We need a collaborative palletizing robot arm, complete with its stand and a vacuum gripper, for packing plants that still stack cartons by hand. They will run it themselves and pay for its repairs, so their own fitter has to be able to swap a failed joint, board or cable on site with hand tools. Plan on 400 a year. Cost matters, but this is a middle-priced machine, not a bargain one.

It carries 20 kg at the tool face, gripper included, and reaches 1,780 mm. Cartons weigh up to 12 kg, measure at least 250 by 150 mm on top and about 200 mm high, and come at 8 a minute. They go on a 1,200 by 800 mm pallet whose deck is 150 mm up, its long side 200 mm from the stand, stacked to 1.8 m. Each carton should land within 1 mm of the same place every time. The stand gets 1.4 by 0.5 m of floor and may be bolted down. Our existing controller goes inside it: 400 deep, 240 wide and 500 mm high, giving 48 V at up to 60 A, 750 W on average. There is factory air at 6 bar. The arm alone has to stay under 80 kg, so that a small workshop crane can lift it off.

People walk past it with no fence, so it works to ISO 10218-1. A stop or a power cut must not let the arm sag or a carton fall, and if the air fails there must be a few seconds to set the carton down. The arm needs IP54; the stand is indoors and dry. Keep the tool face to ISO 9409-1-50-4-M6, because customers will bring other tools.

**Design reasoning**

**Where the shoulder has to be**

The first layer's top lies at 350 mm and the last at 1,800 mm. The suction lips hang 403 mm below the wrist axis, so the wrist sets cartons down between 753 and 2,203 mm. The middle is 1,478 mm, and I put the shoulder axis at 1,480.

On a 300 mm base the shoulder would sit at 468 mm, and the top layer would put the wrist 1,735 mm above it. The two links span only 1,662. A lifting column would also solve this, but it adds a guided axis to maintain and the fixed height already suffices. With the pallet centred on the column, the farthest carton centre is √(1,125² + 475²) = 1,221 mm out. At the extreme heights the links reach √(1,662² − 727²) = 1,495 mm, and the wrist adds 118. Lifting a carton over its neighbours in the top layer takes 200 mm more height, and the links still reach 1,382.

The upper arm is 806 mm, the forearm 856 and the wrist offset 118, together 1,780. Six axes let customers' other tools point anywhere.

**Three joint sizes**

The payload alone, at full reach with the tool pointing down, asks 20 × 9.81 × 1.78 = 349 N m of the shoulder. With the arm's own weight I estimate 775 N m at J2 and 363 at J3.

One joint size throughout would simplify spares. But the reducer, motor and brake of the large joint weigh 11.3 kg, against 1.8 for a wrist. Three large wrists would add about 28 kg at 1.7 m, or 470 N m. So J1 and J2 share a large joint (they differ only in brake, output dowels and one screw row), J3 has a medium one and J4 to J6 share a small one.

A planetary gear with 3 arc minutes of play would wander 1.6 mm at full reach. I choose strain wave gears of 120:1 with built-in crossed roller bearings. At 70 % efficiency a 9.5 N m motor gives 0.7 × 120 × 9.5 = 798 N m, and 1,050 at its peak. J3 gets 386 and 588, the wrists 97 and 202.

In the wrists, 20 kg with its centre 450 mm from J5 asks 88 N m when held level, before the wrist's own weight, against 97 rated. J4 also carries J6, 118 mm off its axis, so this margin has to be worked out. The large motors make full torque up to 1,600 rpm, which moves the stretched flange at 2.5 m/s. Field weakening takes them to 2,400 rpm, or 120°/s, which serves nearer the base.

Each joint has a spring-applied brake on the motor shaft. At J2 it holds 10 × 120 = 1,200 N m without power. J1 carries no weight, so its brake has 6 N m and its ramp is held to the same 6 × 120 = 720 N m. The longer stop asks only 195 × 0.6 = 117 N of the gripper's cups, where 10 N m would ask 195.

J1's 720 N m wouldn't hold J2's 775, so the two must not be mixed up. J1's output dowels stand 150° apart and J2's 180°, so each cartridge takes only its own output flange. In the foot, J1's screw row is turned 4° from its pin, which puts the holes 5.6 mm off for any other joint. So neither a cartridge nor a whole joint can be fitted in the other's place. The brakes alone are alike outside, and the shared reducer has the holes for both pairs of dowels, so the bench test must measure each cartridge's holding torque and check it against its dowels.

**A joint that comes apart from its ends**

Reducer, motor, brake, motor encoder and the output encoder's reader form a cartridge that enters the housing from the output end and screws to an internal ledge. The drive board lies under a cap with four screws at the other end, so a board change disturbs no bearing. A gap pad and an aluminium plate carry the board's heat into the housing.

One encoder reads the motor, a second the output. One step of the 20-bit output encoder is 0.011 mm at full reach. There is no torque sensor: contact is judged from motor current and the difference between the encoders. That saves a part in every joint, but sensitivity has to be proved by measurement.

**Links that a fitter can undo**

Flanges with axial screws would need a rim outside the joint. Instead each link has a spigot, clamped by radial screws under a rubber band. An O-ring seals it and one pin sets its angle.

At the shoulder, 23 M8 at 13 kN with friction 0.15 on an 80 mm radius hold 3,590 N m. I estimate that a brake stop asks 2,500, as √(T² + 4M²) of torque and bending. Bending can then be 1,250 N m at most, which puts 37 MPa in the bored end of the 105 mm upper arm tube. At its four screw holes that may be four times as much, 148 MPa, where 6061-T6 yields at about 240. The tubes are 6061-T6, bonded and screwed onto turned end fittings.

**Wires inside, air outside**

Power and bus run from board to board through the hollow joints. The large cable tubes have a 21 mm bore and pass a 20 mm plug; in the wrists a 16 mm bore passes a 13 mm plug. Harnesses between boards therefore go in finished and come out whole. A loose turn between two ties takes the twist.

An 8 mm air hose in the 16 mm wrist bore would leave no room to draw a 13 mm plug past it, so air runs in a 22 mm conduit outside. It is easy to replace, but it can snag, and it narrows the usable joint ranges.

**Holding a small carton**

The gripper has 35 cups of 40 mm at 44 mm pitch. A 250 by 150 carton fully covers 15. A valve in each cup shuts when the cup is open, so the rest let in only 20 × 0.7 = 14 of the 60 l/min that the two ejectors draw at 0.6 bar. If the board leaks no more than the other 46, I estimate 630 N of lift from those 15, and 240 N of sideways hold against 117 in a brake stop of J1 with 14.5 kg.

The body is a five-chamber aluminium extrusion with machined ends, so the section needs no deep milling. Two optical sensors confirm the carton, because vacuum alone can't tell with valves in the cups.

The vacuum valve stays as last switched, so a power cut leaves the ejectors running. They use 3.5 l/s of free air; a 10 l reservoir falling by 2.1 bar gives 6 s to set the carton down.

**A narrow stand that must not tip**

The machine with a carton weighs about 265 + 12 = 277 kg. On a 200 mm half width that resists 277 × 9.81 × 0.2 = 543 N m, less than the stretched arm asks. It therefore bolts down through two anchor plates; the pull on their four M16 anchors in a brake stop is still to be calculated.

A 160 mm square column with 8 mm walls carries the arm. At 775 N m its own bending lowers the flange by about 0.36 mm, the same each time for the same load and place. Frame and column are welded S235 sections. A hood of 1.5 mm sheet with a 2 mm lid encloses the column and what stands beside it, and carries no arm load. The controller enters by the rear door, through a 300 mm opening between the panels' lips.

**Making 400 a year**

The T-shaped housings are sand cast in A356, each over one core, with bores and faces machined afterwards. Milling from solid would turn most of a block into chips, and die casting needs tools for four shapes at 400 to 1,200 each. Caps are needed at 2,800 a year in four sizes, so moulding pays, and they ask for draft and even walls. Round aluminium pieces are turned from 6061-T6; in the motor sleeve, stator bore and bearing seat are cut in one chucking so that they agree. Reducers, motors, brakes, encoders, bearings, seals and air units are bought. The reducers' bolt circles and dowel holes must be agreed with their supplier.

**Assembly and repair**

Cartridges are built and tested on the bench. The stand is anchored, the hood lowered over it, then the arm is built from the foot outward, each harness going in with its joint. Once the wires are plugged in and the caps closed, the gripper goes on, then the conduit, and calibration comes last.

For repair, the arm's supply leaves by one plug at the foot. A joint comes out once the conduit is unstrapped and the caps, plugs, cable ties, bands and radial screws at both its ends are undone. Bonded motor parts and brakes are exchanged as a cartridge.

**Check against the brief**

Still missing from the model that follows are the scanners, the buffer battery and J2's weaker brake below; all three hold up its release.

- Payload and reach: reach met at 1,780 mm. The payload isn't shown: with 20 kg at the tool face J2 runs at 775 of 798 N m and J3 at 363 of 386, on estimated weights and efficiency. Both need weighed parts and measured gears before release. A load whose centre stands far out from the face at full stretch would pass J2's rating, so customers' tools need a load chart. The gripper weighs about 6 kg by estimate, which leaves 14 for the carton.
- Pallet to 1.8 m: met for reach. Joint limits near the stand and with the conduit on are to be tested.
- Smallest carton at 12 kg: lift met by estimate, 630 N against 12 × 9.81 = 118. Grip on real board is to be tested, and so is placing, since the gripper is larger than this carton and overlaps its neighbours.
- Eight a minute and 1 mm: to be tested.
- Floor: met, 1,246 by 440 mm over anchor plates and air unit. The controller fits: 240 mm wide through 300, and 400 deep in about 465 behind the door.
- Arm under 80 kg: met by estimate at 68 kg. The whole machine comes to about 265 kg.
- 750 W average and IP54: to be tested. The cabinet is not IP54.
- Contact forces: missed. At full speed they will fail: 20 kg at 2.5 m/s carry 63 J, and a person may take only a few. Laser scanners must slow the arm when someone is near, also behind the stacked pallet, which hides a person from the stand; this costs output. Their number, places and fields have to be worked out from the arm's stopping distance and the customer's floor, and the forces at the slower speed are to be tested.
- ISO 10218-1: two processors per joint watch speed, force and angle; certification is to be done.
- Stop: not shown yet. Brakes and latching valve are there, but J2's brake must change, as below. With 10 N m at J1 the cups would hold only 240 / 195 = 1.2 times what a brake stop asks sideways, and board wants about 2; J1's 6 N m brake brings this to 240 / 117 = 2.05, too close to go untested, and what the other joints' brakes ask is still to be worked out.
- Power cut: the brakes hold the arm, but closing on a moving arm J2's can overload its reducer and J1's bearing, as below. Missed for the carton if the cut also stops the compressor, since the grip lasts only as long as the stored air. A buffer battery in the stand must bring the arm to rest before the brakes close, and let it set the carton down within the 6 s. Its size and place, and whether the controller itself can run from it, have to be worked out.
- Air failure: the 6 s is to be tested, with the grip that remains as the pressure falls to 3.9 bar.
- Tool face: met, with four M6 on a 50 mm circle, a 63 mm boss, a 31.5 mm recess and a 6 mm pin hole.
- Site repair: possible with hand tools, time to be tested.
- Cost: not costed.

Two places are over their limits. When J2's brake grips fully, up to 10 × 120 = 1,200 N m passes through its own reducer, whose repeated peak is 1,070, and tilts J1's output bearing, which is rated for 1,100. A ramp limited to 1,050 N m is within them by only 20 and 50 N m, so its limit has to be set from the gear's measured friction. J2's brake must be weaker: it must stay under 1,070 / 120 = 8.9 N m, yet well above the 775 / 120 = 6.5 that holds the arm but can't stop its fall, to be settled with the gear's friction. Even 8.9 leaves only 1,070 − 775 = 295 N m to stop a falling arm at full stretch, so its drop on the brake alone is to be tested.

Other tight places, by estimate, are J3's bearing, at 630 of 680 N m in a brake stop, and the elbow's screw rows, at 1,450 of 1,550. Both sums must be redone with final weights and the scatter of preload and friction. Travel has no hard stops and relies on the controller, so both processors of each joint also watch its angle and stop it at its limit.

design.py (build123d, millimetres) builds the pieces and their assembly, and ends with product, the parts list, where each made piece names the folder of its shop programs. Its other words: bodies: what moves as one, the first standing still; joins: how the copies of a body hold; joints: a tree, each at 0 in the pose drawn; stops: copies that meet at the end of a range; couples: gears, screws, belts and cables; cables: drawn only; order: each copy with the way it comes from, and how far; show: about six seconds of the product at work; stands: false if it is held, hung or bolted down; mounted: what a wall, door or bench holds; yearly: how many are made in a year; spec: the ratings, loads, sizes and flows of such a product; drives: what moves each axis; tools: tool points with their payload. Part 1 of 4:

FILE: design.py
"""Six-axis collaborative palletizing arm, 20 kg and 1,780 mm, with its pedestal and vacuum gripper."""
import math
from collections import defaultdict
from types import SimpleNamespace as Sizes

from build123d import *


# ---------------------------------------------------------------- links and pose
UPPER_ARM = 806  # J2 to J3
FOREARM = 856  # J3 to J4
SHOULDER_ANGLE = 59.5  # upper arm above level
FOREARM_ANGLE = 67.5  # forearm below level

# ---------------------------------------------------------------- fits and screws
SLIP = 0.04  # clearance of a pilot, on the diameter
SPIGOT_PLAY = 0.06  # of the links' spigots
KEY_PLAY = 0.03  # of a locating pin in its slot
BOND = 0.05  # gap of a bonded seat, on the diameter
TRUE_FIT = 0.02  # of the pilots and seats that centre the wave generator and the encoder rings
SEAL_PRESS, LIP_PRESS = 0.2, 0.3  # on the diameter
LEAD_IN = 0.5  # chamfer of bores and spigots
EDGE_BREAK = 0.4  # on cut edges that a hand meets
SLOT_OVER = 1  # a dowel's slot is this much longer than wide
PITCH = {3: 0.5, 4: 0.7, 5: 0.8, 6: 1, 8: 1.25, 10: 1.5, 12: 1.75}
TAP_DRILL = {3: 2.5, 4: 3.3, 5: 4.2, 6: 5, 8: 6.8, 10: 8.5, 12: 10.2}
CLEAR = {3: 3.4, 4: 4.5, 5: 5.5, 6: 6.6, 8: 9, 10: 11, 12: 13.5}
HEAD = {3: 5.5, 4: 7, 5: 8.5, 6: 10, 8: 13, 10: 16, 12: 18}  # ISO 4762
KEY = {3: 2.5, 4: 3, 5: 4, 6: 5, 8: 6, 10: 8, 12: 10}
SINK = 2.24  # head of ISO 10642, in diameters
SINK_UNDER = 0.3  # a countersunk head lies this far under a round face
G18 = Sizes(d=9.73, pitch=0.907, drill=8.8)  # pipe thread G1/8


# ---------------------------------------------------------------- link connections
O_RING = Sizes(d=2, groove=2.7, deep=1.5, nose=4.5, step=1, lead_in=0.7)  # on a spigot's nose, which is stepped down so that the ring clears the screw holes
DRAW = 0.1  # the countersinks lie this much deeper than the taps, so that the screws draw the spigot's shoulder on the socket's face
BAND_STRETCH = 0.015  # EPDM keeps a grip over 100 K


def socket(d, bore, row, wall, m, screw, count, band, pin, turn=0):
    """A sealed spigot in a socket. A row of radial screws under a cover band clamps the two together; in one of its places a pin in a slot only clocks them"""
    return Sizes(d=d, bore=bore, row=row, pilot=row + m, nose=bore - 2 * O_RING.step, long=row + m + O_RING.nose, inside=bore - 2 * wall, m=m, screw=screw, count=count,
                 band_wide=2 * row - 0.5, seat_r=d / 2 - band, head_r=d / 2 - band - SINK_UNDER, pin=pin, slot_deep=row + (pin + 1) / 2, turn=turn)


# Friction carries torque T and bending M. With 13, 7.5 and 5.2 kN in each M8, M6 and M5, and a coefficient of 0.15, the rows hold
# 3,600, 2,150, 1,550 and 430 N m; a brake stop asks sqrt(T^2 + 4 M^2) = 2,500, 1,550, 1,450 and 360 N m of them.
SHOULDER_SOCKET = socket(d=178, bore=160, row=12, wall=12, m=8, screw=20, count=24, band=1.5, pin=8)
ARM_SOCKET = socket(d=146, bore=130, row=11.5, wall=12, m=8, screw=20, count=18, band=1.5, pin=6)
ELBOW_SOCKET = socket(d=134, bore=120, row=9, wall=10, m=6, screw=16, count=24, band=1.5, pin=6)
WRIST_SOCKET = socket(d=84, bore=74, row=7.5, wall=7, m=5, screw=12, count=16, band=0.8, pin=4)
SOCKETS = SHOULDER_SOCKET, ARM_SOCKET, ELBOW_SOCKET, WRIST_SOCKET
FOOT_SOCKET = socket(d=178, bore=160, row=12, wall=12, m=8, screw=20, count=24, band=1.5, pin=8, turn=4)  # its screw row is turned against the pin, so that J1 and J2 fit only their own places

# ---------------------------------------------------------------- housings and caps
# Along the barrel from the branch's axis: rim and top toward the cap; waist (the cone begins), chin (it ends) and mouth toward the output.
# face: the branch's end, from the barrel's axis.
LARGE_SHELL = Sizes(name="Large", d=210, wall=5, rim=114, top=140, waist=72, chin=92, mouth=92, nose=190, face=132, branch=SHOULDER_SOCKET, blend=3, edge=10, ribs=40, m=4)
MEDIUM_SHELL = Sizes(name="Medium", d=180, wall=5, rim=83, top=109, waist=80, chin=86, mouth=86, nose=170, face=117, branch=ARM_SOCKET, blend=4, edge=13, ribs=36, m=4)
ELBOW_SHELL = Sizes(name="Elbow", d=166, wall=5, rim=73, top=93, waist=73, chin=92, mouth=114, nose=134, face=105, branch=ELBOW_SOCKET, blend=4, edge=12, ribs=36, m=4)
SMALL_SHELL = Sizes(name="Small", d=110, wall=4, rim=77, top=97, waist=39, chin=46, mouth=46, nose=107, face=71, branch=WRIST_SOCKET, blend=1, edge=6, ribs=24, m=3)
MEDIUM_CONE = Sizes(d=168, nose=148, land=1, long=12)  # the barrel's cone runs on over the output flange
CAST_STOCK = 2  # on machined faces
BOSS_LONG = 16  # bosses of the cap screws, which also carry the heat plate
CAP_WALL, CAP_DRAFT, CAP_SCREWS = 3, 1.5, 4
CAP_FLOOR = 3.5  # under a screw's head
CAP_FILLET, POST_FILLET = 4, 1.5  # inside, between its walls and round its screw posts
GASKET, GASKET_GAP = 2, 1.4  # closed-cell foam, free and squeezed
WASHER = 0.5  # seals a cap screw, or keeps the tool board off its floor

# ---------------------------------------------------------------- drives
# Shaft, bearings, encoders and board come in two sizes: J1 to J3 share the large ones.
# nose: the shaft's front end, under the inner seal; end: its seats for wave generator and brake hub; tail: its seat for the encoder ring.
# tube_seat: both turned ends of the cable tube; tail_bearing: the outside of the ball bearing on the rear one.
# A link plug, 20 or 13 across its corners, passes the cable tube and both its bushes, so that a harness goes in finished.
LARGE_CORE = Sizes(name="Large", journal=40, bearing=52, race=43, seal=47, lip=45, nose=35, end=39, flats=37.5, tail=36, bore=31, pilot=42, brake_pilot=52,
                   clip=Sizes(thick=1.75, groove=37, high=4.3, collar=5),  # DIN 471
                   tube=26, tube_bore=21, tube_seat=25, tube_tail=24, tail_bearing=32, hub=38, skirt=92, skirt_wall=2, ring=56, posts=76,
                   board=136, hole=26, plate=4, pad=(56, 26, 32), drop=74, lay=6.5, wire=4.2, phase=3.2, slot=12, lead=2, plug_high=12, amps=60)
SMALL_CORE = Sizes(name="Small", journal=30, bearing=42, race=33.8, seal=37, lip=35.5, nose=26, end=29, flats=27.5, tail=27, bore=22.5, pilot=34, brake_pilot=40,
                   clip=Sizes(thick=1.5, groove=27.6, high=3.4, collar=4),  # DIN 471
                   tube=21, tube_bore=16, tube_seat=20, tube_tail=19, tail_bearing=27, hub=31, skirt=64, skirt_wall=1.5, ring=42, posts=52,
                   board=86, hole=19, plate=3, pad=(28, 11, 21.5), drop=46.5, lay=5, wire=2.8, phase=1.8, slot=8, lead=1.5, plug_high=7, amps=30)
BEARING_WIDE, TAIL_BEARING_WIDE, SEAL_WIDE = 7, 4, 4
PRELOAD = Sizes(fitted=1.2, free=2.4)  # wave washer behind the rear bearing, which slides in its seat
FRONT_RIM, FRONT_THICK, REAR_WALL = 6, 8, 10  # front flange at its rim and its hub; the sleeve's rear wall
NOSE_Z = -6  # front end of the motor shaft
BRAKE_SPIGOT = 1.5  # the sleeve's pilot in the brake
POST, POST_ANGLE = 6, 30  # three M3 standoffs under the encoder carrier
MOTOR_ANGLE, SENSOR_ANGLE = 90, 167  # where the phase leads and the sensors' leads run
BOARD = 1.6
RING = Sizes(long=6.5, disc=2, wall=3, thread=4, pitch=0.5, gap=0.5, chip=1)  # an encoder ring screws on by its hub, behind a plain pilot
SHIM = 0.5  # under each ring; chosen from 0.1 to 1 at assembly, to set its gap
CARRIER = Sizes(disc=4.5, hub=1.2, over=3, notch=10)  # over: the skirt's lap on the brake
SPACER, PAD_THICK = 3, 3.5  # between heat plate and drive board; the gap pad is squeezed to the spacers
TIE = Sizes(wide=2.5, thick=1, hole=3, room=3.5)  # holds a harness on the board, ahead of each plug
TIE_MOUNT = Sizes(wide=6, thick=2, foot=3.7, long=10, tie=7, screw=10)  # holds a harness on the output flange, so that it twists in the cable tube alone
WRIST_FUSE_AT, WRIST_AMPS = (-24.5, -10.5), 15  # the most that the controller gives the three wrists together
MOUTH_BUSH = Sizes(long=4, wall=1, lip=1.5)  # where the harness leaves the output flange
EFFICIENCY = 0.7  # of a strain wave gear


def drive(name, shell, core, out, gear, motor, brake, cone=None):
    """One size of joint. Its levels run from the reducer's seat toward the cap."""
    j = Sizes(name=name, own=name, shell=shell, core=core, out=out, gear=gear, motor=motor, brake=brake, cone=cone, dowels=(90, 270))
    j.rated = round(min(gear.average, EFFICIENCY * gear.ratio * motor.torque))
    j.peak = round(min(gear.peak, EFFICIENCY * gear.ratio * motor.peak))
    j.mouth_d = gear.d + 1
    j.seat = gear.out + gear.sunk - shell.mouth  # in the housing
    j.face = -(gear.out + gear.sunk + gear.neck)  # shoulder of the output flange
    j.plate_d = gear.body - 2
    j.sleeve = gear.depth + FRONT_RIM
    j.stack = gear.depth + FRONT_THICK + motor.room + motor.winding
    j.wall = j.stack + motor.stack + motor.winding + motor.room
    j.brake_z = j.wall + REAR_WALL
    j.deck = j.brake_z + brake.long
    j.carrier = j.deck + POST + BOARD  # its disc lies between the two readers
    j.tail = j.deck + POST - RING.chip - RING.gap  # face of the motor's encoder ring, and end of the shaft
    j.shoulder = j.tail - RING.long - SHIM
    j.output_ring = j.carrier + CARRIER.disc + BOARD + RING.chip + RING.gap  # its face
    j.plate = shell.rim - j.seat
    j.board = j.plate + core.plate + SPACER
    j.cam = gear.depth - SEAL_WIDE - 1 - gear.cam  # front of the wave generator
    j.seal_seat = j.mouth_d + 1
    j.leads = motor.d / 2 - motor.rim - core.slot / 2 + 1.5  # radius at which they leave the winding, along the axis
    return j


# Gears: the limits of the average and the repeated peak torque, and of the output bearing's tilting moment. Their bolt circles are not one maker's
# Motors: the steady and the peak torque, each with its current, up to the base speed; the field is weakened from there to the top speed.
# At its base speed J1 or J2 moves the stretched arm's flange at 2.5 m/s, so the top speed serves only near the base.
# The wrists carry 20 kg with its centre up to 450 mm from J5, in any pose. Held level it asks 89 N m of a gear, against 97 rated;
# a brake stop of J1 asks at most 140 N m of a gear and its brake, against 217 and 216, and 165 N m of J4's bearing, against 187.
LARGE = drive("Large", LARGE_SHELL, LARGE_CORE, SHOULDER_SOCKET,
              Sizes(size=45, ratio=120, average=806, peak=1070, tilt=1100, grams=(1790, 440, 160, 1360, 1790, 1460), d=180, circle=164, flange=12, body=148, depth=42, out=23, out_d=130,
                    out_circle=100, m=8, screw=25, case_screw=30, count=12, dowel=8, teeth=114, cam=22, roller=12, rear_circle=136, rear_m=5, rear_screw=20, rear_count=8,
                    recess=120, sunk=8, neck=4, ring=18, track=172, seal=5),
              Sizes(d=115, stack=50, winding=7, room=1.5, gap_d=76, gap=0.6, bore=58, rim=2.5, slots=18, sleeve=124, flange=5,
                    torque=9.5, amps=30, peak=12.5, peak_amps=40, rpm=1600, grams=(1440, 730, 600)),
              Sizes(d=120, long=24, circle=105, m=5, screw=25, plate=3, disc=4, torque=10, watts=14, grams=1500))
MEDIUM = drive("Medium", MEDIUM_SHELL, LARGE_CORE, ELBOW_SOCKET,
               Sizes(size=40, ratio=120, average=586, peak=802, tilt=680, grams=(1500, 180, 130, 880, 1200, 1110), d=160, circle=144, flange=10, body=127, depth=37, out=21, out_d=112,
                     out_circle=84, m=8, screw=25, case_screw=25, count=12, dowel=6, teeth=102, cam=19, roller=10, rear_circle=117, rear_m=4, rear_screw=20, rear_count=8,
                     recess=107, sunk=8, neck=26, ring=16, track=152, seal=5),
               Sizes(d=94, stack=32, winding=6, room=1.5, gap_d=64, gap=0.5, bore=50, rim=2.5, slots=18, sleeve=103, flange=5,
                     torque=4.6, amps=15, peak=7, peak_amps=23, rpm=1600, grams=(560, 330, 260)),
               Sizes(d=92, long=20, circle=70, m=4, screw=20, plate=3, disc=4, torque=6, watts=12, grams=720), MEDIUM_CONE)
SMALL = drive("Small", SMALL_SHELL, SMALL_CORE, WRIST_SOCKET,
              Sizes(size=25, ratio=120, average=140, peak=217, tilt=187, grams=(395, 60, 50, 150, 245, 330), d=99, circle=91, flange=7, body=83, depth=23, out=13, out_d=68,
                    out_circle=50, m=4, screw=16, case_screw=16, count=12, dowel=4, teeth=63.5, cam=12, roller=6, rear_circle=74.5, rear_m=3, rear_screw=16, rear_count=6,
                    recess=67.5, sunk=6, neck=1, ring=10, track=93, seal=4),
              Sizes(d=62, stack=23, winding=4, room=1, gap_d=44, gap=0.4, bore=34, rim=1.5, slots=12, sleeve=68, flange=4,
                    torque=1.15, amps=8, peak=2.4, peak_amps=17, rpm=3600, grams=(200, 105, 100)),
              Sizes(d=64, long=12, circle=50, m=3, screw=12, plate=2.5, disc=2.5, torque=1.8, watts=8, grams=200))
DRIVES = LARGE, MEDIUM, SMALL
# J1's brake is weaker and couldn't hold J2: other dowel places let its cartridge take only its own output flange, which fits only the foot.
LARGE_J1 = drive("Large", LARGE_SHELL, LARGE_CORE, FOOT_SOCKET, LARGE.gear, LARGE.motor,
                 Sizes(d=120, long=24, circle=105, m=5, screw=25, plate=3, disc=4, torque=6, watts=14, grams=1500))
LARGE_J1.own, LARGE_J1.dowels = "J1", (90, 240)
TUBE_BOSS = 3  # the output flange's pilot in the reducer
ROTOR_OVER = 1  # the magnets stand out of the stack

# ---------------------------------------------------------------- link tubes
LAP, LAP_WALL, LAP_GAP = 50, 7, 0.1  # a fitting's bonded spigot in the tube
LAP_BORING = 0.5  # a side: the tube's ends are bored true
LAP_SCREWS, LAP_SCREW_AT = 4, 15  # under the straps of the conduit holders
GUIDE = Sizes(thick=12, squeeze=1)  # a foam ring in each fitting keeps the harness off the tube's wall
UPPER_TUBE = Sizes(d=105, wall=5, m=5, screw=12, guide=14)
FORE_TUBE = Sizes(d=80, wall=4, m=4, screw=10, guide=10)
SHOULDER_FLARE = Sizes(socket=SHOULDER_SOCKET, tube=UPPER_TUBE, collar=4, long=50, hollow=3)
ARM_FLARE = Sizes(socket=ARM_SOCKET, tube=UPPER_TUBE, collar=2, long=27, hollow=1.5)
ELBOW_FLARE = Sizes(socket=ELBOW_SOCKET, tube=FORE_TUBE, collar=4, long=26, hollow=1.5)
WRIST_COLLAR = Sizes(socket=WRIST_SOCKET, tube=FORE_TUBE, collar=6, long=6, hollow=0)
UPPER_TUBE.long = UPPER_ARM - LARGE_SHELL.face - MEDIUM_SHELL.face - SHOULDER_FLARE.long - ARM_FLARE.long
FORE_TUBE.long = FOREARM - ELBOW_SHELL.face - SMALL_SHELL.face - ELBOW_FLARE.long - WRIST_COLLAR.long

# ---------------------------------------------------------------- foot and tool flange
FOOT = Sizes(d=220, high=72, flange=14, circle=198, m=10, count=8, pilot=170, play=0.2, pilot_long=6, inside=154, port=32, pin=8, pin_out=5)
PORT = Sizes(d=20, pitch=1.5, drill=18.5, face=30, sunk=1.5)  # M20 x 1.5 of the M23 base connector
TOOL = Sizes(high=33, boss=63, boss_high=4, circle=50, m=6, count=4, deep=10, recess=31.5, recess_deep=6, pin=6, pin_deep=7,  # ISO 9409-1-50-4-M6
             well=40, well_floor=8, port=10.5, board=58, board_circle=49, board_deep=6)  # inside
TOOL_PORT = Sizes(d=8, pitch=1, drill=7, deep=9, face=11, sunk=0.5)  # M8 sensor socket
# The round sockets with their angled plugs; the cable leaves at the level bend, at the end of the arm.
BASE_CONNECTOR = Sizes(d=23, pitch=1, long=28, thread=7, flats=25, nut=10, body=26, bend=52, arm=50, cable=14)  # M23
TOOL_CONNECTOR = Sizes(d=8, pitch=1, long=9, thread=6, flats=9, nut=4, body=9, bend=15.5, arm=18, cable=4.5)  # M8, low, so that it passes J4's barrel
FLANGE_TURN = -90  # against the gripper, so that its socket faces the conduit
TOOL_FLOOR = TOOL.high - WRIST_SOCKET.long - 0.5
TOOL_BOARD_Z = TOOL_FLOOR + WASHER
TOOL_BOARD_ANGLES = 22.5, 202.5
TOOL_LINK = Sizes(wire=1.3, plug_high=4, long=8, wide=10, mouth=10)  # 0.25 mm2; the plug lies on the board, and faces the axis

# ---------------------------------------------------------------- gripper
ADAPTER = Sizes(thick=12, pilot=4, bore=9, sunk=6, pin_deep=9, pin_long=12)  # the pilot enters ahead of the dowel
STEM = Sizes(d=36, long=214, circle=20, m=5, count=4, deep=14, pilot=3, pin=4, pin_circle=26, pin_deep=5.5)
GRIP_PLATE = Sizes(long=190, wide=90, thick=8, shift=25, corner=8, screws_x=(-60, 110), m=5, deep=9)
GRIP = Sizes(long=308, wide=224, high=46, floor=7, roof=4, side=4, web=3.5, post=11, corner=3, m=5, deep=12)  # inside
END_CAP = Sizes(thick=10, for_ejectors=14, pocket=6, pocket_wide=190, pocket_high=18, corner=5,
                gasket=1.5, gap=1, land=8)  # closed-cell foam, squeezed as far as the lands round the screws allow
CUP = Sizes(d=40, high=44, neck=7, wall=2.4, post=8, fold=36.8, hex=14, hex_high=5, thread=7, bore=4, pitch=44, columns=7, rows=5)
# In each cup's fitting a ball shuts the seat while the cup is uncovered, and lets 0.7 l/min by. With 20 cups open and 45 l/min through the board, the ejectors hold 0.6 bar:
# the other 15 cups lift 630 N, and hold a carton of 14.5 kg against 240 N sideways, where a brake stop of J1 asks 117 N.
SEAT = Sizes(d=2, long=1)
CUP_PLACES = [((i - (CUP.columns - 1) / 2) * CUP.pitch, (k - (CUP.rows - 1) / 2) * CUP.pitch) for k in range(CUP.rows) for i in range(CUP.columns)]
GRIP_WEBS = [(k - (CUP.rows - 2) / 2) * CUP.pitch for k in range(CUP.rows - 1)]
GRIP_POSTS = [(s * (GRIP.wide - GRIP.post) / 2, -GRIP.high / 2) for s in (-1, 1)] + [(s * CUP.pitch / 2, -GRIP.post / 2 - 1) for s in (-1, 1)]
GRIP_SCREWS = [(x, s * CUP.pitch / 2) for x in GRIP_PLATE.screws_x for s in (-1, 1)]
EJECTOR = Sizes(d=22, long=135, bore=10, thread=25, pitch=1.5, drill=23.5, hex=30, head=12, silencer=14, port=22)  # inside the chambers
EJECTOR_PLACES = [(y, (GRIP.floor - GRIP.roof - GRIP.high) / 2) for y in (-CUP.pitch, 0)]  # (y, z) in the end cap
BLOW_PLACE, SWITCH_PLACE = (138, CUP.pitch), (138, 2 * CUP.pitch)
VALVE = Sizes(long=44, wide=18, high=27, coil=22, holes=34, port=7, inlet=6, inlet_z=10, twin=11)
VALVE_PLACES = (80, -8), (80, 30)
FORK = Sizes(d=14, high=26, out=14, twin=11, lug=11.5, lug_high=5)  # Y-piece on the plate, under the conduit's end
SPLITTER = Sizes(at=(-36, 35), long=36, wide=16, high=14, holes=28)
# With the cups' valves shut, the vacuum alone can't tell a carton. Two sensors look down between the cups, at both ends of the smallest one.
SENSOR = Sizes(long=24, wide=11, high=6, holes=17, deep=5)
SENSOR_PLACES = [(s * 1.5 * CUP.pitch, s * CUP.pitch / 2) for s in (-1, 1)]
AIR_TUBE, AIR_HOSE = 6, 8  # on the gripper, and from the inlet through the conduit

# ---------------------------------------------------------------- conduit
CONDUIT = 22
HOLDER = Sizes(wide=24, strap=17, band=0.8, foot=2, out=36, ring=6)
STEM_STRAP = Sizes(wide=30, thick=1.5, at=(50, 143))

# ---------------------------------------------------------------- pedestal
CABINET = Sizes(wide=360, nose=200, seam=-98, skin=1.5, low=234, top=1276, lid=2, bend=2, lip=30,
                rear=-760)
ANCHOR = Sizes(long=130, wide=400, thick=10, lap=60, out=40, holes=260, hole=18)  # under the rails' ends, for M16 floor anchors
RAIL = Sizes(high=150, wide=100, wall=4, front=350)  # they run on under the nose, so that a drill reaches the front anchors
DECK_RAIL = Sizes(high=80, wide=40, wall=3, front=CABINET.nose)
DECK = Sizes(thick=10, z=ANCHOR.thick + RAIL.high + DECK_RAIL.high, r=CABINET.wide / 2 - CABINET.skin, nose_play=2, hole=7, screws_x=(-690, -430, -170, 120), hatch=(-680, -300, 180), m=5, deep=12)
COLUMN = Sizes(wide=160, wall=8)
STRIP = Sizes(z=1100, holes=98, wide=22, high=18, ways=12, pitch=7, screw=4)  # on the column, for stop button, lamps and pressure switch
POWER_STRIP = Sizes(z=1020, holes=98, wide=44, high=36, ways=8, pitch=10, screw=6)  # for the arm's cable
GLAND = Sizes(at=(140, SHOULDER_SOCKET.d / 2 - PORT.sunk + BASE_CONNECTOR.bend), d=25, pitch=1.5, hole=25.5, thread=9, hex=30, long=22, nut=5)  # the arm's cable, through the lid
ENTRY = Sizes(x=-600, z=330, wide=46, high=86, rim=12, thick=17, screws=(58, 98), ways=(11, 8, 4))  # mains, pendant and pressure switch; the cut-out passes their plugs
TANK = Sizes(x=-190, d=170, high=530, foot=20, lug=4, screws=196, m=6, port=14)  # air reservoir on the deck
CAP_PLATE = Sizes(wide=220, thick=15, z=1273, screws=184, m=12, corner=6, pin=8)
MOUNT = Sizes(thick=24, plate=25, z=CAP_PLATE.z + CAP_PLATE.thick, clip_x=-85, m=5, deep=10, pin_deep=CAP_PLATE.pin + 1)
FILTER = Sizes(x=-295, z=1138, wide=148, high=168, hole=125, thick=9)
INLET = Sizes(x=-330, z=850, hole=16.5, d=16, pitch=1, hex=19, nut=5, out=12, inside=24)  # air, in the back panel
SERVICE = Sizes(x=-450, z=INLET.z, module=40, out=40, ports=150, bowl=95, knob=50, screws=(80, 60))  # air service unit, outside on the back panel
DOOR = Sizes(wide=330, margin=2, hinges_z=(400, 1110), lock_y=-130, lock_z=755, swing=245)
HINGE = Sizes(d=12, long=30, pin=6, out=8, y=173)  # each half
LOCK = Sizes(head=28, barrel=22, deep=12, spindle=12, square=8, tongue=3, wide=18, crank=17.5, reach=34)
BOX = Sizes(x=171, y=-86, wide=115, high=70, screws=80, way=40, grommet=14)
LAMP_PLACES, STOP_PLACE, PANEL_HOLE = ((-433, 20), (-396, -135)), (-290, -40), 22.5
LID_TOP = CABINET.top + CABINET.lid
FOOT_Z = MOUNT.z + MOUNT.thick
CONDUIT_Y, CONDUIT_Z = -125, 1330  # along the mounting plate

UP = (Align.CENTER, Align.CENTER, Align.MIN)
DOWN = (Align.CENTER, Align.CENTER, Align.MAX)
ARC = "arc"


# ================================================================ drawing aids
def corners(points):
    """A closed outline. A third number chamfers that corner; ARC marks the middle of an arc."""
    out = []
    for k, p in enumerate(points):
        if len(p) == 3 and p[2] != ARC:
            for q in (points[k - 1], points[(k + 1) % len(points)]):
                t = p[2] / math.dist(p[:2], q[:2])
                out.append((p[0] + (q[0] - p[0]) * t, p[1] + (q[1] - p[1]) * t))
        else:
            out.append(p)
    return out


def section(points):
    """The half section (r, z) of a round piece."""
    loop = corners(points)
    with BuildSketch(Plane.XZ) as sketch:
        with BuildLine():
            for a, b, c in zip(loop, loop[1:] + loop[:1], loop[2:] + loop[:2]):
                if len(b) == 3:
                    ThreePointArc(a, b[:2], c)
                elif len(a) == 2:
                    Line(a, b)
        make_face()
    return sketch.sketch


def ring(inner, outer, z0, z1):
    return [(inner / 2, z0), (outer / 2, z0), (outer / 2, z1), (inner / 2, z1)]


def circle(d, count, start=0.0):
    """The places (x, y) of a bolt circle."""
    return [(d / 2 * math.cos(a), d / 2 * math.sin(a)) for a in (math.radians(start + 360 * k / count) for k in range(count))]


def facing(places, z, way=1):
    """Places on a level face; z points out of the metal."""
    return [Pos(x, y, z) * Rot(0 if way > 0 else 180, 0, 0) for x, y in places]


def radial(places, z, way=1):
    """The same, with x pointing away from the axis."""
    return [Pos(x, y, z) * Rot(0, 0, math.degrees(math.atan2(y, x))) * Rot(0 if way > 0 else 180, 0, 0) for x, y in places]


def around(r, z, count, start=None):
    """Places round a barrel; z points outward."""
    return [Rot(0, 0, (180 / count if start is None else start) + 360 * k / count) * Pos(r, 0, z) * Rot(0, 90, 0) for k in range(count)]


def outer_edges(part, way):
    """The outer edges of the upper face (way 1) or the lower one (-1)."""
    return part.faces().sort_by(Axis.Z)[-1 if way > 0 else 0].outer_wire().edges()


def drill(places, d, depth, over=0.0):
    with Locations(*[p * Pos(0, 0, over) for p in places]):
        Cylinder(d / 2, depth + over, align=DOWN, mode=Mode.SUBTRACT)


def pin_slots(places, d, depth):
    """For dowels beside a pilot; x of a place runs along its slot."""
    with BuildSketch(*places) as slots:
        SlotCenterToCenter(SLOT_OVER, d + KEY_PLAY)
    extrude(slots.sketch, amount=-depth, mode=Mode.SUBTRACT)


def tap_drill_depth(m, depth):
    return depth + 3 * PITCH[m]


def tap_blind(places, m, depth):
    drill(places, m, depth)
    drill(places, TAP_DRILL[m], tap_drill_depth(m, depth))


def countersink(places, m, depth):
    """For ISO 10642; the places are the tops of the heads."""
    drill(places, CLEAR[m], depth)
    with Locations(*[p * Pos(0, 0, 1) for p in places]):
        Cone(m / 2, SINK * m / 2 + 1, (SINK - 1) * m / 2 + 1, align=DOWN, mode=Mode.SUBTRACT)


def screw_row(s, r, z):
    """The first place is left to the pin."""
    return around(r, z, s.count, s.turn)[1:]


def socket_sinks(s, face=Location()):
    """The countersinks of a socket; its face is z = 0, and z points out of it."""
    return [face * p for p in screw_row(s, s.head_r, -s.row - DRAW)]


def socket_bore(s, z):
    """The outline through a socket whose face is at z, from the face to the floor."""
    step = z - s.pilot - 0.2
    return [(s.bore / 2 + LEAD_IN, z), (s.bore / 2, z - LEAD_IN), (s.bore / 2, step), (s.nose / 2, step, O_RING.lead_in), (s.nose / 2, z - s.long - 0.5)]


def socket_cut(s):
    """Bore and band rebate of a socket."""
    return [(0, 0), *socket_bore(s, 0), (0, -s.long - 0.5)], ring(2 * s.seat_r, s.d + 2, -s.band_wide, 0)


def socket_slot(s, face=Location()):
    """Cuts the slot for the spigot's pin."""
    with Locations(face * Pos((s.bore + s.d) / 4, 0, 0)):
        Box((s.d - s.bore) / 2 + 2, s.pin + KEY_PLAY, s.slot_deep, align=DOWN, mode=Mode.SUBTRACT)


def socket_end(s, z):
    """The outline over a turned socket's end at z, from outside to inside."""
    return [(s.d / 2, z - s.band_wide), (s.seat_r, z - s.band_wide), (s.seat_r, z), *socket_bore(s, z)]


def seal_groove(s, z):
    """Floor radius, lower and upper flank of the O-ring's groove in a spigot under the shoulder z."""
    low = z - s.long + 1
    return s.nose / 2 - O_RING.deep, low, low + O_RING.groove


def spigot_end(s, z):
    """The outline over a spigot under the shoulder z, from inside to outside."""
    r, nose, (floor, low, high) = (s.bore - SPIGOT_PLAY) / 2, (s.nose - SPIGOT_PLAY) / 2, seal_groove(s, z)
    return [(s.inside / 2, z - s.long, LEAD_IN), (nose, z - s.long, 0.3), (nose, low), (floor, low), (floor, high), (nose, high), (nose, z - s.pilot), (r, z - s.pilot, LEAD_IN), (r, z)]


def spigot_holes(s, z):
    return screw_row(s, s.bore / 2, z - s.row)


def spigot_pin(s, z, r=None):
    return around(r or s.bore / 2, z - s.row, 1, 0)


def spigot_wall(s):
    return (s.bore - s.inside) / 2


# ================================================================ housings
def branch_face(h):
    return Location(Plane(origin=(h.face, 0, 0), x_dir=(0, 0, 1), z_dir=(1, 0, 0)))


def neck_face(h):
    return Pos(0, 0, -h.mouth) * Rot(180, 0, 0)


def cap_screw_places(h):
    return circle(h.d - 4 * h.m - 2, CAP_SCREWS, 45)


def plate_screw_places(h):
    """Further in on the bosses of the cap screws."""
    return circle(h.d - 9 * h.m - 4, CAP_SCREWS, 45)


def cap_thread_depth(h):
    return 2 * h.m + 2


def shell_outside(h):
    """Barrel and branch, blended."""
    r = h.d / 2
    neck = [(h.nose / 2, -h.mouth)] if h.mouth > h.chin else []
    with BuildPart() as shell:
        revolve(Rot(0, 0, 180) * section([(0, -h.mouth), *neck, (h.nose / 2, -h.chin), (r, -h.waist), (r, h.rim), (0, h.rim)]), Axis.Z)
        with Locations(branch_face(h)):
            Cylinder(h.branch.d / 2, h.face, align=DOWN)
        crease = [e for e in shell.edges() if e.geom_type not in (GeomType.CIRCLE, GeomType.LINE)]
        fillet(crease, h.blend)
    return shell.part


def shell_room(h, j=None):
    """What the core leaves, with the stock for the bores still standing"""
    inner, past = h.d / 2 - h.wall, 2 * CAST_STOCK
    if j:
        mouth, bore, back = j.mouth_d / 2 - CAST_STOCK, j.gear.body / 2 - CAST_STOCK, j.seat + j.gear.ring
        front = [(mouth, -h.mouth - past), (mouth, j.seat - CAST_STOCK), (bore, j.seat - CAST_STOCK), (bore, back), (inner - 4, back), (inner, back + 4)]
    else:
        mouth, back = ELBOW_SOCKET.nose / 2 - CAST_STOCK, -h.waist
        front = [(mouth, -h.mouth - past), (mouth, -h.chin), (inner, -h.waist + 2)]
    with BuildPart() as room:
        with Locations(branch_face(h) * Pos(0, 0, past)):
            Cylinder(h.branch.nose / 2 - CAST_STOCK, h.face + past, align=DOWN)
        with Locations((0, 0, back)):  # the barrel's wall runs on behind the branch as far as the seat ring
            Cylinder(min(h.d / 2, h.face - h.branch.long) - 1, h.mouth, align=DOWN, mode=Mode.SUBTRACT)
        revolve(section([(0, -h.mouth - past), *front, (inner, h.rim + past), (0, h.rim + past)]), Axis.Z)
        with BuildSketch(Plane.XY.offset(h.rim - BOSS_LONG)):
            for x, y in plate_screw_places(h) if j else cap_screw_places(h):
                with Locations(Rot(0, 0, math.degrees(math.atan2(y, x))) * Pos(math.hypot(x, y) + 10, 0)):
                    SlotCenterToCenter(20, 2 * h.m + 2)
        extrude(amount=BOSS_LONG + past, mode=Mode.SUBTRACT)
    return room.part


def make_housing(h, j=None):
    """A joint's casting; without a drive it is the hollow elbow, whose neck is a second socket."""
    with BuildPart() as housing:
        add(shell_outside(h))
        add(shell_room(h, j), mode=Mode.SUBTRACT)
        sockets = [(h.branch, branch_face(h))] + ([] if j else [(ELBOW_SOCKET, neck_face(h))])
        for s, face in sockets:
            for cut in socket_cut(s):
                revolve(face * section(cut), Axis(face.position, Plane(face).z_dir), mode=Mode.SUBTRACT)
            countersink(socket_sinks(s, face), s.m, s.head_r - s.bore / 2 + 1)
            socket_slot(s, face)
        if j:
            g, r, seal = j.gear, j.mouth_d / 2, j.seal_seat / 2
            revolve(section([(0, -h.mouth), (seal + LEAD_IN, -h.mouth), (seal, -h.mouth + LEAD_IN), (seal, g.seal - h.mouth), (r, g.seal - h.mouth), (r, j.seat), (g.body / 2, j.seat, LEAD_IN),
                             (g.body / 2, j.seat + g.ring), (0, j.seat + g.ring)]), Axis.Z, mode=Mode.SUBTRACT)
            drill(facing(gear_screw_places(j), j.seat, -1), g.m, g.ring + 0.5)
            tap_blind(facing(plate_screw_places(h), h.rim), h.m, cap_thread_depth(h))
        tap_blind(facing(cap_screw_places(h), h.rim), h.m, cap_thread_depth(h))
    return housing.part


def cap_outside(h):
    """The cap before it is hollowed: a chamfered dish with a ring of ribs and a sunk middle. z = 0 is the housing's rim."""
    r, top, lean = h.d / 2, h.top - h.rim, math.tan(math.radians(CAP_DRAFT))
    knee = top - h.edge
    r_knee = r - lean * (knee - GASKET_GAP)
    middle = r_knee - 1.9 * h.edge - 6
    with BuildPart() as cap:
        revolve(section([(0, GASKET_GAP), (r, GASKET_GAP), (r_knee, knee), (r_knee - h.edge, top), (middle, top), (middle - 1.5, top - 0.8), (0, top - 0.8)]), Axis.Z)
        with BuildPart(mode=Mode.PRIVATE) as rib:
            for z, out, wide in ((knee, 0.8, h.d / 30), (top - 0.15 * h.edge, 0.55 * h.edge, h.d / 45)):
                with BuildSketch(Plane.XY.offset(z)):
                    with Locations((r_knee - out, 0)):
                        Rectangle(h.edge + 1 - out, round(wide, 1), align=(Align.MAX, Align.CENTER))
            loft()
        angles = [360 * k / h.ribs + 45 for k in range(h.ribs)]
        with Locations(*[Rot(0, 0, a) for a in angles if 12 < (a - 45) % 90 < 78]):  # none at the screws
            add(rib.part)
    return cap.part


def cap_post(h):
    """A screw post, joined to the cap's wall along x."""
    high, foot = h.top - h.rim, HEAD[h.m] / 2 + 2
    root = foot + high * math.tan(math.radians(CAP_DRAFT))
    with BuildPart(mode=Mode.PRIVATE) as post:
        Cone(foot, root, high, align=UP)
        with BuildSketch(Plane.YZ):
            Polygon((-foot, 0), (foot, 0), (root, high), (-root, high), align=None)
        extrude(amount=10)
    return post.part


def cap_room(h):
    """The cap's hollow, less the four screw posts, which bear on the housing and limit the gasket's squeeze."""
    r, top, lean = h.d / 2 - CAP_WALL, h.top - h.rim, math.tan(math.radians(CAP_DRAFT))
    knee = top - h.edge - 0.4 * CAP_WALL
    r_knee = r - lean * (knee - GASKET_GAP)
    with BuildPart() as room:
        with BuildSketch(Plane.XZ) as half:
            Polygon((0, GASKET_GAP), (r, GASKET_GAP), (r_knee, knee), (r_knee - (top - CAP_WALL - knee), top - CAP_WALL), (0, top - CAP_WALL), align=None)
            fillet([v for v in half.vertices() if v.X > 1 and v.Y > knee - 1], CAP_FILLET)
        revolve(axis=Axis.Z)
        with Locations(*radial(cap_screw_places(h), GASKET_GAP)):
            add(cap_post(h), mode=Mode.SUBTRACT)
        fillet(room.edges(Select.NEW).filter_by_position(Axis.Z, GASKET_GAP + 1, top), POST_FILLET)
    return room.part


def cap_blank(h):
    with BuildPart() as cap:
        add(cap_outside(h))
        add(cap_room(h), mode=Mode.SUBTRACT)
        with Locations(*cap_screw_places(h)):
            Cone(h.m + 0.3, h.m + 0.4, GASKET_GAP, align=UP)
    return cap.part


def make_cap(h):
    top, well = h.top - h.rim, HEAD[h.m] / 2 + 0.3
    with BuildPart() as cap:
        add(cap_blank(h))
        with Locations(*facing(cap_screw_places(h), CAP_FLOOR)):
            Cone(well, well + top * math.tan(math.radians(1)), top, align=UP, mode=Mode.SUBTRACT)
        drill(facing(cap_screw_places(h), CAP_FLOOR), CLEAR[h.m], CAP_FLOOR)
    return cap.part


def gasket_sizes(h):
    return h.d - h.m - 4, h.d - 0.4


def make_gasket(h):
    with BuildPart() as gasket:
        revolve(section(ring(*gasket_sizes(h), 0, GASKET)), Axis.Z)
    return gasket.part


def make_washer(m):
    with BuildPart() as washer:
        revolve(section(ring(m + 0.1, HEAD[m], 0, WASHER)), Axis.Z)
    return washer.part


def band_bore(s):
    return 2 * s.seat_r * (1 - BAND_STRETCH)


def make_band(s):
    with BuildPart() as band:
        revolve(section(ring(band_bore(s), s.d + 0.4, 0.1 - s.band_wide, 0)), Axis.Z)
    return band.part


def o_ring_bore(s):
    return round(s.nose - 2 * O_RING.deep)


def make_o_ring(s):
    with BuildPart() as seal:
        Torus((o_ring_bore(s) + O_RING.d) / 2, O_RING.d / 2)
    return seal.part


# ================================================================ the drive's made pieces, from the reducer's seat
def gear_screw_places(j):
    return circle(j.gear.circle, j.gear.count, 180 / j.gear.count)


def output_screw_places(j):
    return circle(j.gear.out_circle, j.gear.count, 180 / j.gear.count)


def output_dowel_places(j):
    """Two dowels, each twice as long as thick, stand in the reducer between the output screws."""
    return [circle(j.gear.out_circle, 1, angle)[0] for angle in j.dowels]


def dowel_slots(j):
    """The pilot alone centres the output flange: the dowels lie in radial slots, and take only torque."""
    return radial(output_dowel_places(j), -j.gear.out)


def dowel_depth(j):
    return j.gear.dowel + 0.5


def motor_screw_places(j):
    return circle(j.gear.rear_circle, j.gear.rear_count, 180 / j.gear.rear_count if j.gear.rear_count % 4 == 0 else 0)


def brake_screw_places(j):
    return circle(j.brake.circle, 3)


def post_places(core):
    return circle(core.posts, 3, POST_ANGLE)


def tie_mount_screw(core):
    return core.pilot / 2 + 2.5, 0


def output_flange_outline(j):
    """Its rim is the track of the output seal."""
    g, c, s = j.gear, j.core, j.out
    r, web, boss, seat = g.track / 2, -g.out - g.flange, -g.out + TUBE_BOSS, (c.tube_seat + TRUE_FIT) / 2
    clear, way, cone = -g.out - g.sunk - 1, c.tube_bore / 2 + MOUTH_BUSH.wall, j.cone
    if cone:
        land = clear - cone.land
        neck = [(s.d / 2, j.face, LEAD_IN), (s.d / 2, land - cone.long), (cone.nose / 2, land - cone.long), (cone.d / 2, land), (cone.d / 2, clear), (r, clear)]
    else:
        neck = [(s.d / 2, j.face, LEAD_IN), (s.d / 2, clear, LEAD_IN), (r, clear)] if g.neck > 1 else [(r, j.face, 0.3)]
    return [*spigot_end(s, j.face), *neck, (r, -g.out - 2), (r - 1, -g.out),
            ((c.pilot - SLIP) / 2, -g.out), ((c.pilot - SLIP) / 2, boss, LEAD_IN), (seat, boss, 0.3), (seat, web + MOUTH_BUSH.long),
            (way, web + MOUTH_BUSH.long), (way, web, LEAD_IN), (s.inside / 2, web)]


def make_output_flange(j):
    g = j.gear
    with BuildPart() as flange:
        revolve(section(output_flange_outline(j)), Axis.Z)
        drill(facing(output_screw_places(j), -g.out), CLEAR[g.m], g.flange)
        pin_slots(dowel_slots(j), g.dowel, dowel_depth(j))
        drill(facing([tie_mount_screw(j.core)], -g.out), 3, g.flange)
        drill(spigot_holes(j.out, j.face), j.out.m, spigot_wall(j.out) + 0.5)
        drill(spigot_pin(j.out, j.face), j.out.pin, spigot_wall(j.out) + 0.5)
    return flange.part


def cable_tube_outline(j):
    """It turns with the output, guides the wires, runs in the carrier's ball bearing and carries the output encoder's ring."""
    c, front, boss = j.core, MOUTH_BUSH.long - j.gear.out - j.gear.flange, TUBE_BOSS - j.gear.out
    journal, step, end = (c.tube_seat - TRUE_FIT) / 2, j.output_ring - SHIM, j.output_ring + RING.long
    return [(c.tube_bore / 2, front, 0.3), (c.tube_seat / 2, front, 0.3), (c.tube_seat / 2, boss + 0.5), (c.tube / 2, boss + 0.5), (c.tube / 2, j.deck), (journal, j.deck),
            (journal, step, 0.2), (c.tube_tail / 2, step), (c.tube_tail / 2, end, 0.3), (c.tube_bore / 2, end, 0.3)]


def make_cable_tube(j):
    with BuildPart() as tube:
        revolve(section(cable_tube_outline(j)), Axis.Z)
    return tube.part


def front_flange_outline(j):
    g, c, z = j.gear, j.core, j.gear.depth
    pilot, spigot = (g.recess - TRUE_FIT) / 2, (j.motor.d + BOND - TRUE_FIT) / 2
    return [(c.seal / 2, z - SEAL_WIDE, LEAD_IN), (pilot, z - SEAL_WIDE, LEAD_IN), (pilot, z), (j.plate_d / 2, z, LEAD_IN), (j.plate_d / 2, j.sleeve, LEAD_IN),
            (spigot, j.sleeve), (spigot, z + FRONT_THICK, LEAD_IN), ((c.bearing + TRUE_FIT) / 2, z + FRONT_THICK, LEAD_IN),
            ((c.bearing + TRUE_FIT) / 2, z + 1), (c.lip / 2, z + 1), (c.lip / 2, z), (c.seal / 2, z)]


def make_front_flange(j):
    with BuildPart() as flange:
        revolve(section(front_flange_outline(j)), Axis.Z)
        drill(facing(motor_screw_places(j), j.sleeve), CLEAR[j.gear.rear_m], FRONT_RIM)
    return flange.part


def sleeve_outline(j):
    m, c = j.motor, j.core
    bore, back, seat, floor = (m.d + BOND) / 2, j.stack + m.stack, (c.bearing + TRUE_FIT) / 2, j.wall + BEARING_WIDE + PRELOAD.fitted
    pilot, top = (c.brake_pilot - TRUE_FIT) / 2, j.brake_z + BRAKE_SPIGOT
    return [(bore, j.sleeve, LEAD_IN), (j.plate_d / 2, j.sleeve, LEAD_IN), (j.plate_d / 2, j.sleeve + m.flange, LEAD_IN), (m.sleeve / 2, j.sleeve + m.flange),
            (m.sleeve / 2, j.brake_z, 1), (pilot, j.brake_z), (pilot, top, 0.3), (c.lip / 2, top, 0.3), (c.lip / 2, floor), (seat, floor), (seat, j.wall, LEAD_IN),
            (m.d / 2 - m.rim + 0.5, j.wall), (m.d / 2 - m.rim + 0.5, back), (bore, back)]


def lead_slots(j):
    """Through the rear wall, and open to the outside: the phase leads and the thermistor's lead pass them straight as the stator slides in, and are then bent outward.
    Each place is the middle of the round end, on the floor."""
    return [Rot(0, 0, angle) * Pos(j.leads, 0, j.wall - 0.5) for angle in (MOTOR_ANGLE, SENSOR_ANGLE)]


def make_sleeve(j):
    m = j.motor
    with BuildPart() as sleeve:
        revolve(section(sleeve_outline(j)), Axis.Z)
        drill(facing(motor_screw_places(j), j.sleeve + m.flange), CLEAR[j.gear.rear_m], m.flange)
        drill(facing(brake_screw_places(j), j.brake_z), j.brake.m, REAR_WALL)
        with BuildSketch(*lead_slots(j)):
            with Locations((m.d / 2, 0)):
                SlotCenterToCenter(m.d, j.core.slot)
        extrude(amount=REAR_WALL + 1, mode=Mode.SUBTRACT)
    return sleeve.part


def shaft_flats(j):
    """From and to along the shaft: under the wave generator, and under the brake's hub."""
    return (j.cam - j.core.clip.collar, j.cam + j.gear.cam), (j.brake_z, j.shoulder)


def clip_groove(j):
    """Floor radius, front and rear of the groove for the wave generator's circlip."""
    return j.core.clip.groove / 2, j.cam - j.core.clip.thick - 0.1, j.cam


def shaft_outline(j):
    c, m = j.core, j.motor
    front, seat, collar = j.gear.depth + FRONT_THICK, (m.bore - BOND) / 2, j.stack + m.stack + ROTOR_OVER
    journal, cam, hub, tail = (c.journal - TRUE_FIT) / 2, (c.end - TRUE_FIT) / 2, (c.end - SLIP) / 2, c.tail / 2
    race, (floor, g0, g1) = c.race / 2 if c.race < m.bore - 1 else seat, clip_groove(j)
    lead = [(race, front), (race, front + 2), (seat, front + 2, LEAD_IN)] if race < seat else [(seat, front, 0.3)]
    return [(c.bore / 2, NOSE_Z, 0.3), (c.nose / 2, NOSE_Z, 0.6), (c.nose / 2, j.cam - c.clip.collar), (cam, j.cam - c.clip.collar, LEAD_IN),
            (cam, g0), (floor, g0), (floor, g1), (cam, g1), (cam, j.cam + j.gear.cam), (journal, j.cam + j.gear.cam, 0.3), (journal, front), *lead,
            (seat, collar), (seat + 1.5, collar), (seat + 1.5, collar + 2), (race, collar + 2), (race, j.wall), (journal, j.wall),
            (journal, j.brake_z, 0.3), (hub, j.brake_z), (hub, j.shoulder, 0.3), (tail, j.shoulder), (tail, j.tail, 0.3), (c.bore / 2, j.tail, 0.3)]


def make_motor_shaft(j):
    c = j.core
    with BuildPart() as shaft:
        revolve(section(shaft_outline(j)), Axis.Z)
        for z0, z1 in shaft_flats(j):
            with Locations(*[(s * (c.flats / 2 + 2), 0, z0) for s in (-1, 1)]):
                Box(4, c.end, z1 - z0, align=UP, mode=Mode.SUBTRACT)
    return shaft.part


def carrier_outline(core):
    """Centred on the brake by its skirt, it centres both readers and the cable tube's bearing. z = 0 is the underside of its disc."""
    k, hub, skirt = CARRIER, (core.hub - SLIP) / 2, (core.skirt + TRUE_FIT) / 2
    rim, outer, seat, floor = -BOARD - POST - k.over, core.skirt / 2 + core.skirt_wall, (core.tail_bearing + TRUE_FIT) / 2, TAIL_BEARING_WIDE - k.hub
    return [(seat, -k.hub, 0.3), (hub, -k.hub, 0.2), (hub, 0), (skirt, 0), (skirt, rim, LEAD_IN), (outer, rim, 0.3), (outer, k.disc, LEAD_IN), (hub, k.disc),
            (hub, k.disc + k.hub, 0.3), (seat - 1, k.disc + k.hub, 0.3), (seat - 1, floor), (seat, floor)]


def make_carrier(core):
    with BuildPart() as carrier:
        revolve(section(carrier_outline(core)), Axis.Z)
        drill(facing(post_places(core), CARRIER.disc), CLEAR[3], CARRIER.disc)
        with Locations(Rot(0, 0, SENSOR_ANGLE) * Pos(core.skirt / 2, 0, -BOARD)):
            Box(8, CARRIER.notch, POST + CARRIER.over, align=DOWN, mode=Mode.SUBTRACT)  # for the motor reader's lead
    return carrier.part


def heat_plate_outline(j):
    """A disc under the drive board, with four arms that lie on the housing's bosses."""
    c, h = j.core, j.shell
    reach = math.hypot(*plate_screw_places(h)[0]) + h.m
    with BuildSketch() as outline:
        Circle(c.board / 2 if reach > c.board / 2 + 1 else reach)
        if reach > c.board / 2 + 1:
            with Locations(Rot(0, 0, 45), Rot(0, 0, 135)):
                RectangleRounded(2 * reach, 30, 4)
        Circle(c.tube_tail / 2 + RING.wall + 2, mode=Mode.SUBTRACT)
    return outline.sketch

def make_heat_plate(j):
    thick = j.core.plate
    with BuildPart() as plate:
        extrude(heat_plate_outline(j), amount=thick)
        drill(facing(plate_screw_places(j.shell), thick), CLEAR[j.shell.m], thick)
        drill(facing(post_places(j.core), thick), 3, thick)
    return plate.part


def make_drive_board(core):
    with BuildPart() as board:
        revolve(section(ring(core.hole, core.board, 0, BOARD)), Axis.Z)
        drill(facing(post_places(core), BOARD), 3.2, BOARD)
        drill(facing(link_tie_holes(core), BOARD), TIE.hole, BOARD)
        for name, plug in board_plugs(core).items():
            for x, y, d in plug_pins(plug.core, plug.kind):
                drill([plug_place(core, name) * Pos(x, y, BOARD)], d, BOARD)
    return board.part


def board_plugs(core):
    """The drive board's plugs: size, kind, angle, radius of the mouth, and 1 if the wires leave outward."""
    def plug(kind, angle, mouth, way=1, size=core):
        return Sizes(core=size, kind=kind, angle=angle, mouth=mouth, way=way)
    edge, inner = core.board / 2 - 2, 3.3 * core.wire + 2 * TIE.room
    plugs = {"outer link": plug("link", 0, core.drop - 3.3 * core.wire - TIE.room - 1), "inner link": plug("link", 180, inner, -1),
             "motor": plug("motor", MOTOR_ANGLE, core.drop - 3.3 * core.phase - 2),
             "brake": plug("signal", 270, edge), "motor encoder": plug("signal", SENSOR_ANGLE, edge), "output encoder": plug("signal", 360 - SENSOR_ANGLE, edge)}
    if core is LARGE_CORE:  # behind a fuse; in J3 it is fitted in place of the inner link
        plugs["wrist link"] = plug("link", 0, inner, -1, SMALL_CORE)
    return plugs


def tie_half(core):
    return 1.5 * (core.wire + 0.2) + TIE.thick


def tie_holes(size, plug):
    """Ahead of a plug's place, for wires of that size."""
    return [tuple((plug * Pos(TIE.room, s * tie_half(size))).position)[:2] for s in (-1, 1)]


def link_tie_holes(core):
    return [hole for name, plug in board_plugs(core).items() if plug.kind == "link" for hole in tie_holes(plug.core, plug_place(core, name))]


def plug_sizes(core, kind):
    """Length, width and height of a header with its plug in it."""
    if kind == "signal":
        return 7, 9, 5
    return core.plug_high + 5, round(4 * core.wire + 1), core.plug_high


def plug_pins(core, kind):
    """The holes (x, y, diameter) for a header's pins; signal headers are surface mounted."""
    long, wide, _ = plug_sizes(core, kind)
    x, d = -0.7 * long, round(0.15 * wide, 1)
    return {"link": [(x, s * wide / 3, d) for s in (-1, 1)] + [(x + s * 2, 0, 0.8) for s in (-1, 0, 1)], "motor": [(x, s * wide / 3, d) for s in (-1, 0, 1)], "signal": []}[kind]


def plug_place(core, plug):
    """The middle of the mouth's lower edge on the board's top; x points along the wires."""
    p = board_plugs(core)[plug]
    return Rot(0, 0, p.angle) * Pos(p.mouth, 0, 0) * Rot(0, 0, 0 if p.way > 0 else 180)


# ================================================================ the drive's bought units
def roller_track(j):
    """Radius and level of the crossed rollers, and half the diagonal of their square."""
    g = j.gear
    return g.out_d / 2 + 0.25, min(2 - g.out / 2, -0.7 * g.roller - 1), 0.7 * g.roller


def make_reducer_case(j):
    """Flange, barrel and the crossed roller bearing's outer ring."""
    g, (r, z, a) = j.gear, roller_track(j)
    front = (g.circle - HEAD[g.m]) / 2 - 0.5
    with BuildPart() as case:
        revolve(section([(r + 0.25, 1 - g.out), (front, 1 - g.out, LEAD_IN), (front, -g.flange), (g.d / 2, -g.flange, LEAD_IN), (g.d / 2, 0, LEAD_IN),
                         ((g.body - SLIP) / 2, 0), ((g.body - SLIP) / 2, j.cam), (r + 0.25, j.cam), (r + 0.25, z + a - 0.25), (r + a, z), (r + 0.25, z - a + 0.25)]), Axis.Z)
        drill(facing(gear_screw_places(j), 0), CLEAR[g.m], g.flange)
    return case.part


def make_rollers(j):
    r, z, a = roller_track(j)
    a -= 0.05
    with BuildPart() as rollers:
        revolve(section([(r - a, z), (r, z - a), (r + a, z), (r, z + a)]), Axis.Z)  # rollers and cage as one ring
    return rollers.part


def output_thread_depth(j):
    return j.gear.screw - j.gear.flange + 1.5


def make_output_ring(j):
    """The crossed roller bearing's inner ring, which is the reducer's output."""
    g, (r, z, a) = j.gear, roller_track(j)
    with BuildPart() as output:
        revolve(section([(j.core.pilot / 2, -g.out, LEAD_IN), (r - 0.25, -g.out, LEAD_IN), (r - 0.25, z - a + 0.25), (r - a, z), (r - 0.25, z + a - 0.25), (r - 0.25, -0.5),
                         (j.core.pilot / 2, -0.5)]), Axis.Z)
        drill(facing(output_screw_places(j), -g.out, -1), g.m, output_thread_depth(j))
        holes = output_dowel_places(j) + (output_dowel_places(LARGE_J1)[1:] if j is LARGE else [])  # the large one serves J1 and J2
        drill(facing(holes, -g.out, -1), g.dowel, dowel_depth(j))
    return output.part


def make_flexspline(j):
    r, end = j.gear.teeth / 2, j.cam + j.gear.cam
    with BuildPart() as cup:
        revolve(section([(j.core.pilot / 2, -0.5), (j.core.pilot / 2 + 6, -0.5), (j.core.pilot / 2 + 6, 0.5), (r - 0.6, 0.5, 1), (r - 0.6, j.cam), (r, j.cam), (r, end), (r - 1.2, end),
                         (r - 1.2, 1.1, 0.7), (j.core.pilot / 2 + 6, 1.1), (j.core.pilot / 2 + 6, 3), (j.core.pilot / 2, 3)]), Axis.Z)
    return cup.part


def rear_thread_depth(j):
    return j.gear.rear_screw - FRONT_RIM - j.motor.flange + 1.5


def make_circular_spline(j):
    g, r = j.gear, j.gear.teeth / 2 + 0.1
    with BuildPart() as spline:
        revolve(section([(r, j.cam), ((g.body - SLIP) / 2, j.cam), ((g.body - SLIP) / 2, g.depth, LEAD_IN), (g.recess / 2, g.depth, LEAD_IN),
                         (g.recess / 2, g.depth - SEAL_WIDE - 0.5), (r, g.depth - SEAL_WIDE - 0.5)]), Axis.Z)
        drill(facing(motor_screw_places(j), g.depth), g.rear_m, rear_thread_depth(j))
    return spline.part


def flatted_bore(core, z):
    with BuildSketch(Plane.XY.offset(z)) as bore:
        Circle(core.end / 2)
        Rectangle(core.flats + BOND, 2 * core.end, mode=Mode.INTERSECT)
    return bore.sketch


def make_wave_generator(j):
    """The oval cam with its thin ball bearing."""
    g, r = j.gear, j.gear.teeth / 2 - 1.3
    with BuildPart() as cam:
        with BuildSketch(Plane.XY.offset(j.cam)):
            Ellipse(r, r - 2 * g.teeth / g.ratio / 2)
        extrude(amount=g.cam)
        for z in (j.cam, j.cam + 0.8 * g.cam):  # between the bearing's rings
            revolve(section(ring(1.62 * r, 1.84 * r, z, z + 0.2 * g.cam)), Axis.Z, mode=Mode.SUBTRACT)
        extrude(flatted_bore(j.core, j.cam), amount=g.cam, mode=Mode.SUBTRACT)
        with Locations((0, 0, j.cam + g.cam)):
            Cone(j.core.flats / 2, j.core.end / 2, 1.5, align=DOWN, mode=Mode.SUBTRACT)  # leads the flats in
    return cam.part


def make_circlip(core):
    """DIN 471; z = 0 bears on the wave generator."""
    c = core.clip
    with BuildPart() as clip:
        with BuildSketch():
            Circle(c.groove / 2 + c.high)
            Circle(c.groove / 2, mode=Mode.SUBTRACT)
            Rectangle(core.end, 2, align=(Align.MIN, Align.CENTER), mode=Mode.SUBTRACT)
            with Locations(*[((c.groove + c.high) / 2 - 0.2, s * 3) for s in (-1, 1)]):
                Circle(0.75, mode=Mode.SUBTRACT)
        extrude(amount=-c.thick)
    return clip.part


def make_stator(j):
    m = j.motor
    with BuildPart() as stator:
        revolve(section(ring(m.gap_d, m.d, j.stack, j.stack + m.stack)), Axis.Z)
        with Locations((0, 0, j.stack)):
            with PolarLocations(m.gap_d / 2, m.slots):
                Box(3, 1.5, m.stack, align=UP, mode=Mode.SUBTRACT)  # slot mouths
                with Locations(((m.d - m.gap_d) / 4 - 0.5, 0)):
                    Box((m.d - m.gap_d) / 2 - m.rim - 3, m.gap_d / 12, m.stack, align=UP, mode=Mode.SUBTRACT)
    return stator.part


def make_windings(j):
    m = j.motor
    with BuildPart() as windings:
        inner, outer = m.gap_d / 2 + 1, m.d / 2 - m.rim - 0.5
        for z, way in ((j.stack, -1), (j.stack + m.stack, 1)):
            revolve(section([(inner, z), (outer, z), (outer, z + way * m.winding, 1), (inner, z + way * m.winding, 1)]), Axis.Z)
        with Locations((0, 0, j.stack)):
            with PolarLocations((m.d + m.gap_d) / 4 - 0.5, m.slots):
                Box((m.d - m.gap_d) / 2 - m.rim - 3.4, m.gap_d / 12 - 0.4, m.stack, align=UP)
    return windings.part


def make_rotor(j):
    m, r = j.motor, j.motor.gap_d / 2 - j.motor.gap
    with BuildPart() as rotor:
        revolve(section(ring(m.bore, 2 * r, j.stack - ROTOR_OVER, j.stack + m.stack + ROTOR_OVER)), Axis.Z)
        with Locations((0, 0, j.stack - ROTOR_OVER)):
            with PolarLocations(r, m.slots + 2):
                Box(r - m.bore / 2, 0.8, m.stack + 2 * ROTOR_OVER, align=UP, mode=Mode.SUBTRACT)  # between the magnets
    return rotor.part


def brake_disc_d(j):
    return j.brake.circle - CLEAR[j.brake.m] - 3


def brake_screw_z(j):
    return j.brake_z + j.brake.screw - 1.5 * j.brake.m - 0.5


def make_brake(j):
    """Counter plate, armature and magnet body; springs press the armature on the disc."""
    b, c, z = j.brake, j.core, j.brake_z
    bore, recess, step = c.end / 2 + 2.75, z + BRAKE_SPIGOT + 0.2, j.deck - CARRIER.over - 0.5
    rear = [(b.d / 2, step, LEAD_IN), (c.skirt / 2, step)] if b.d > c.skirt else []
    with BuildPart() as brake:
        revolve(section([(bore, recess), (c.brake_pilot / 2, recess), (c.brake_pilot / 2, z, 0.3), (b.d / 2, z), *rear, (c.skirt / 2, j.deck, LEAD_IN), (bore, j.deck)]), Axis.Z)
        revolve(section(ring(0, brake_disc_d(j) + 1, z + b.plate, z + b.plate + b.disc)), Axis.Z, mode=Mode.SUBTRACT)
        revolve(section(ring(b.circle + 8, b.d, z + b.plate, z + b.plate + b.disc)), Axis.Z, mode=Mode.SUBTRACT)
        revolve(section(ring(b.d - 4, b.d, z + 2 * b.plate + b.disc, z + 2 * b.plate + b.disc + 0.3)), Axis.Z, mode=Mode.SUBTRACT)
        revolve(section(ring(0, brake_disc_d(j) - 3, z + 2 * b.plate + b.disc, z + 2 * b.plate + b.disc + 0.3)), Axis.Z, mode=Mode.SUBTRACT)
        drill(facing(brake_screw_places(j), j.deck), CLEAR[b.m], b.long)
        drill(facing(brake_screw_places(j), j.deck), HEAD[b.m] + 1, j.deck - brake_screw_z(j))
        drill(facing(post_places(j.core), j.deck), 3, POST)
    return brake.part
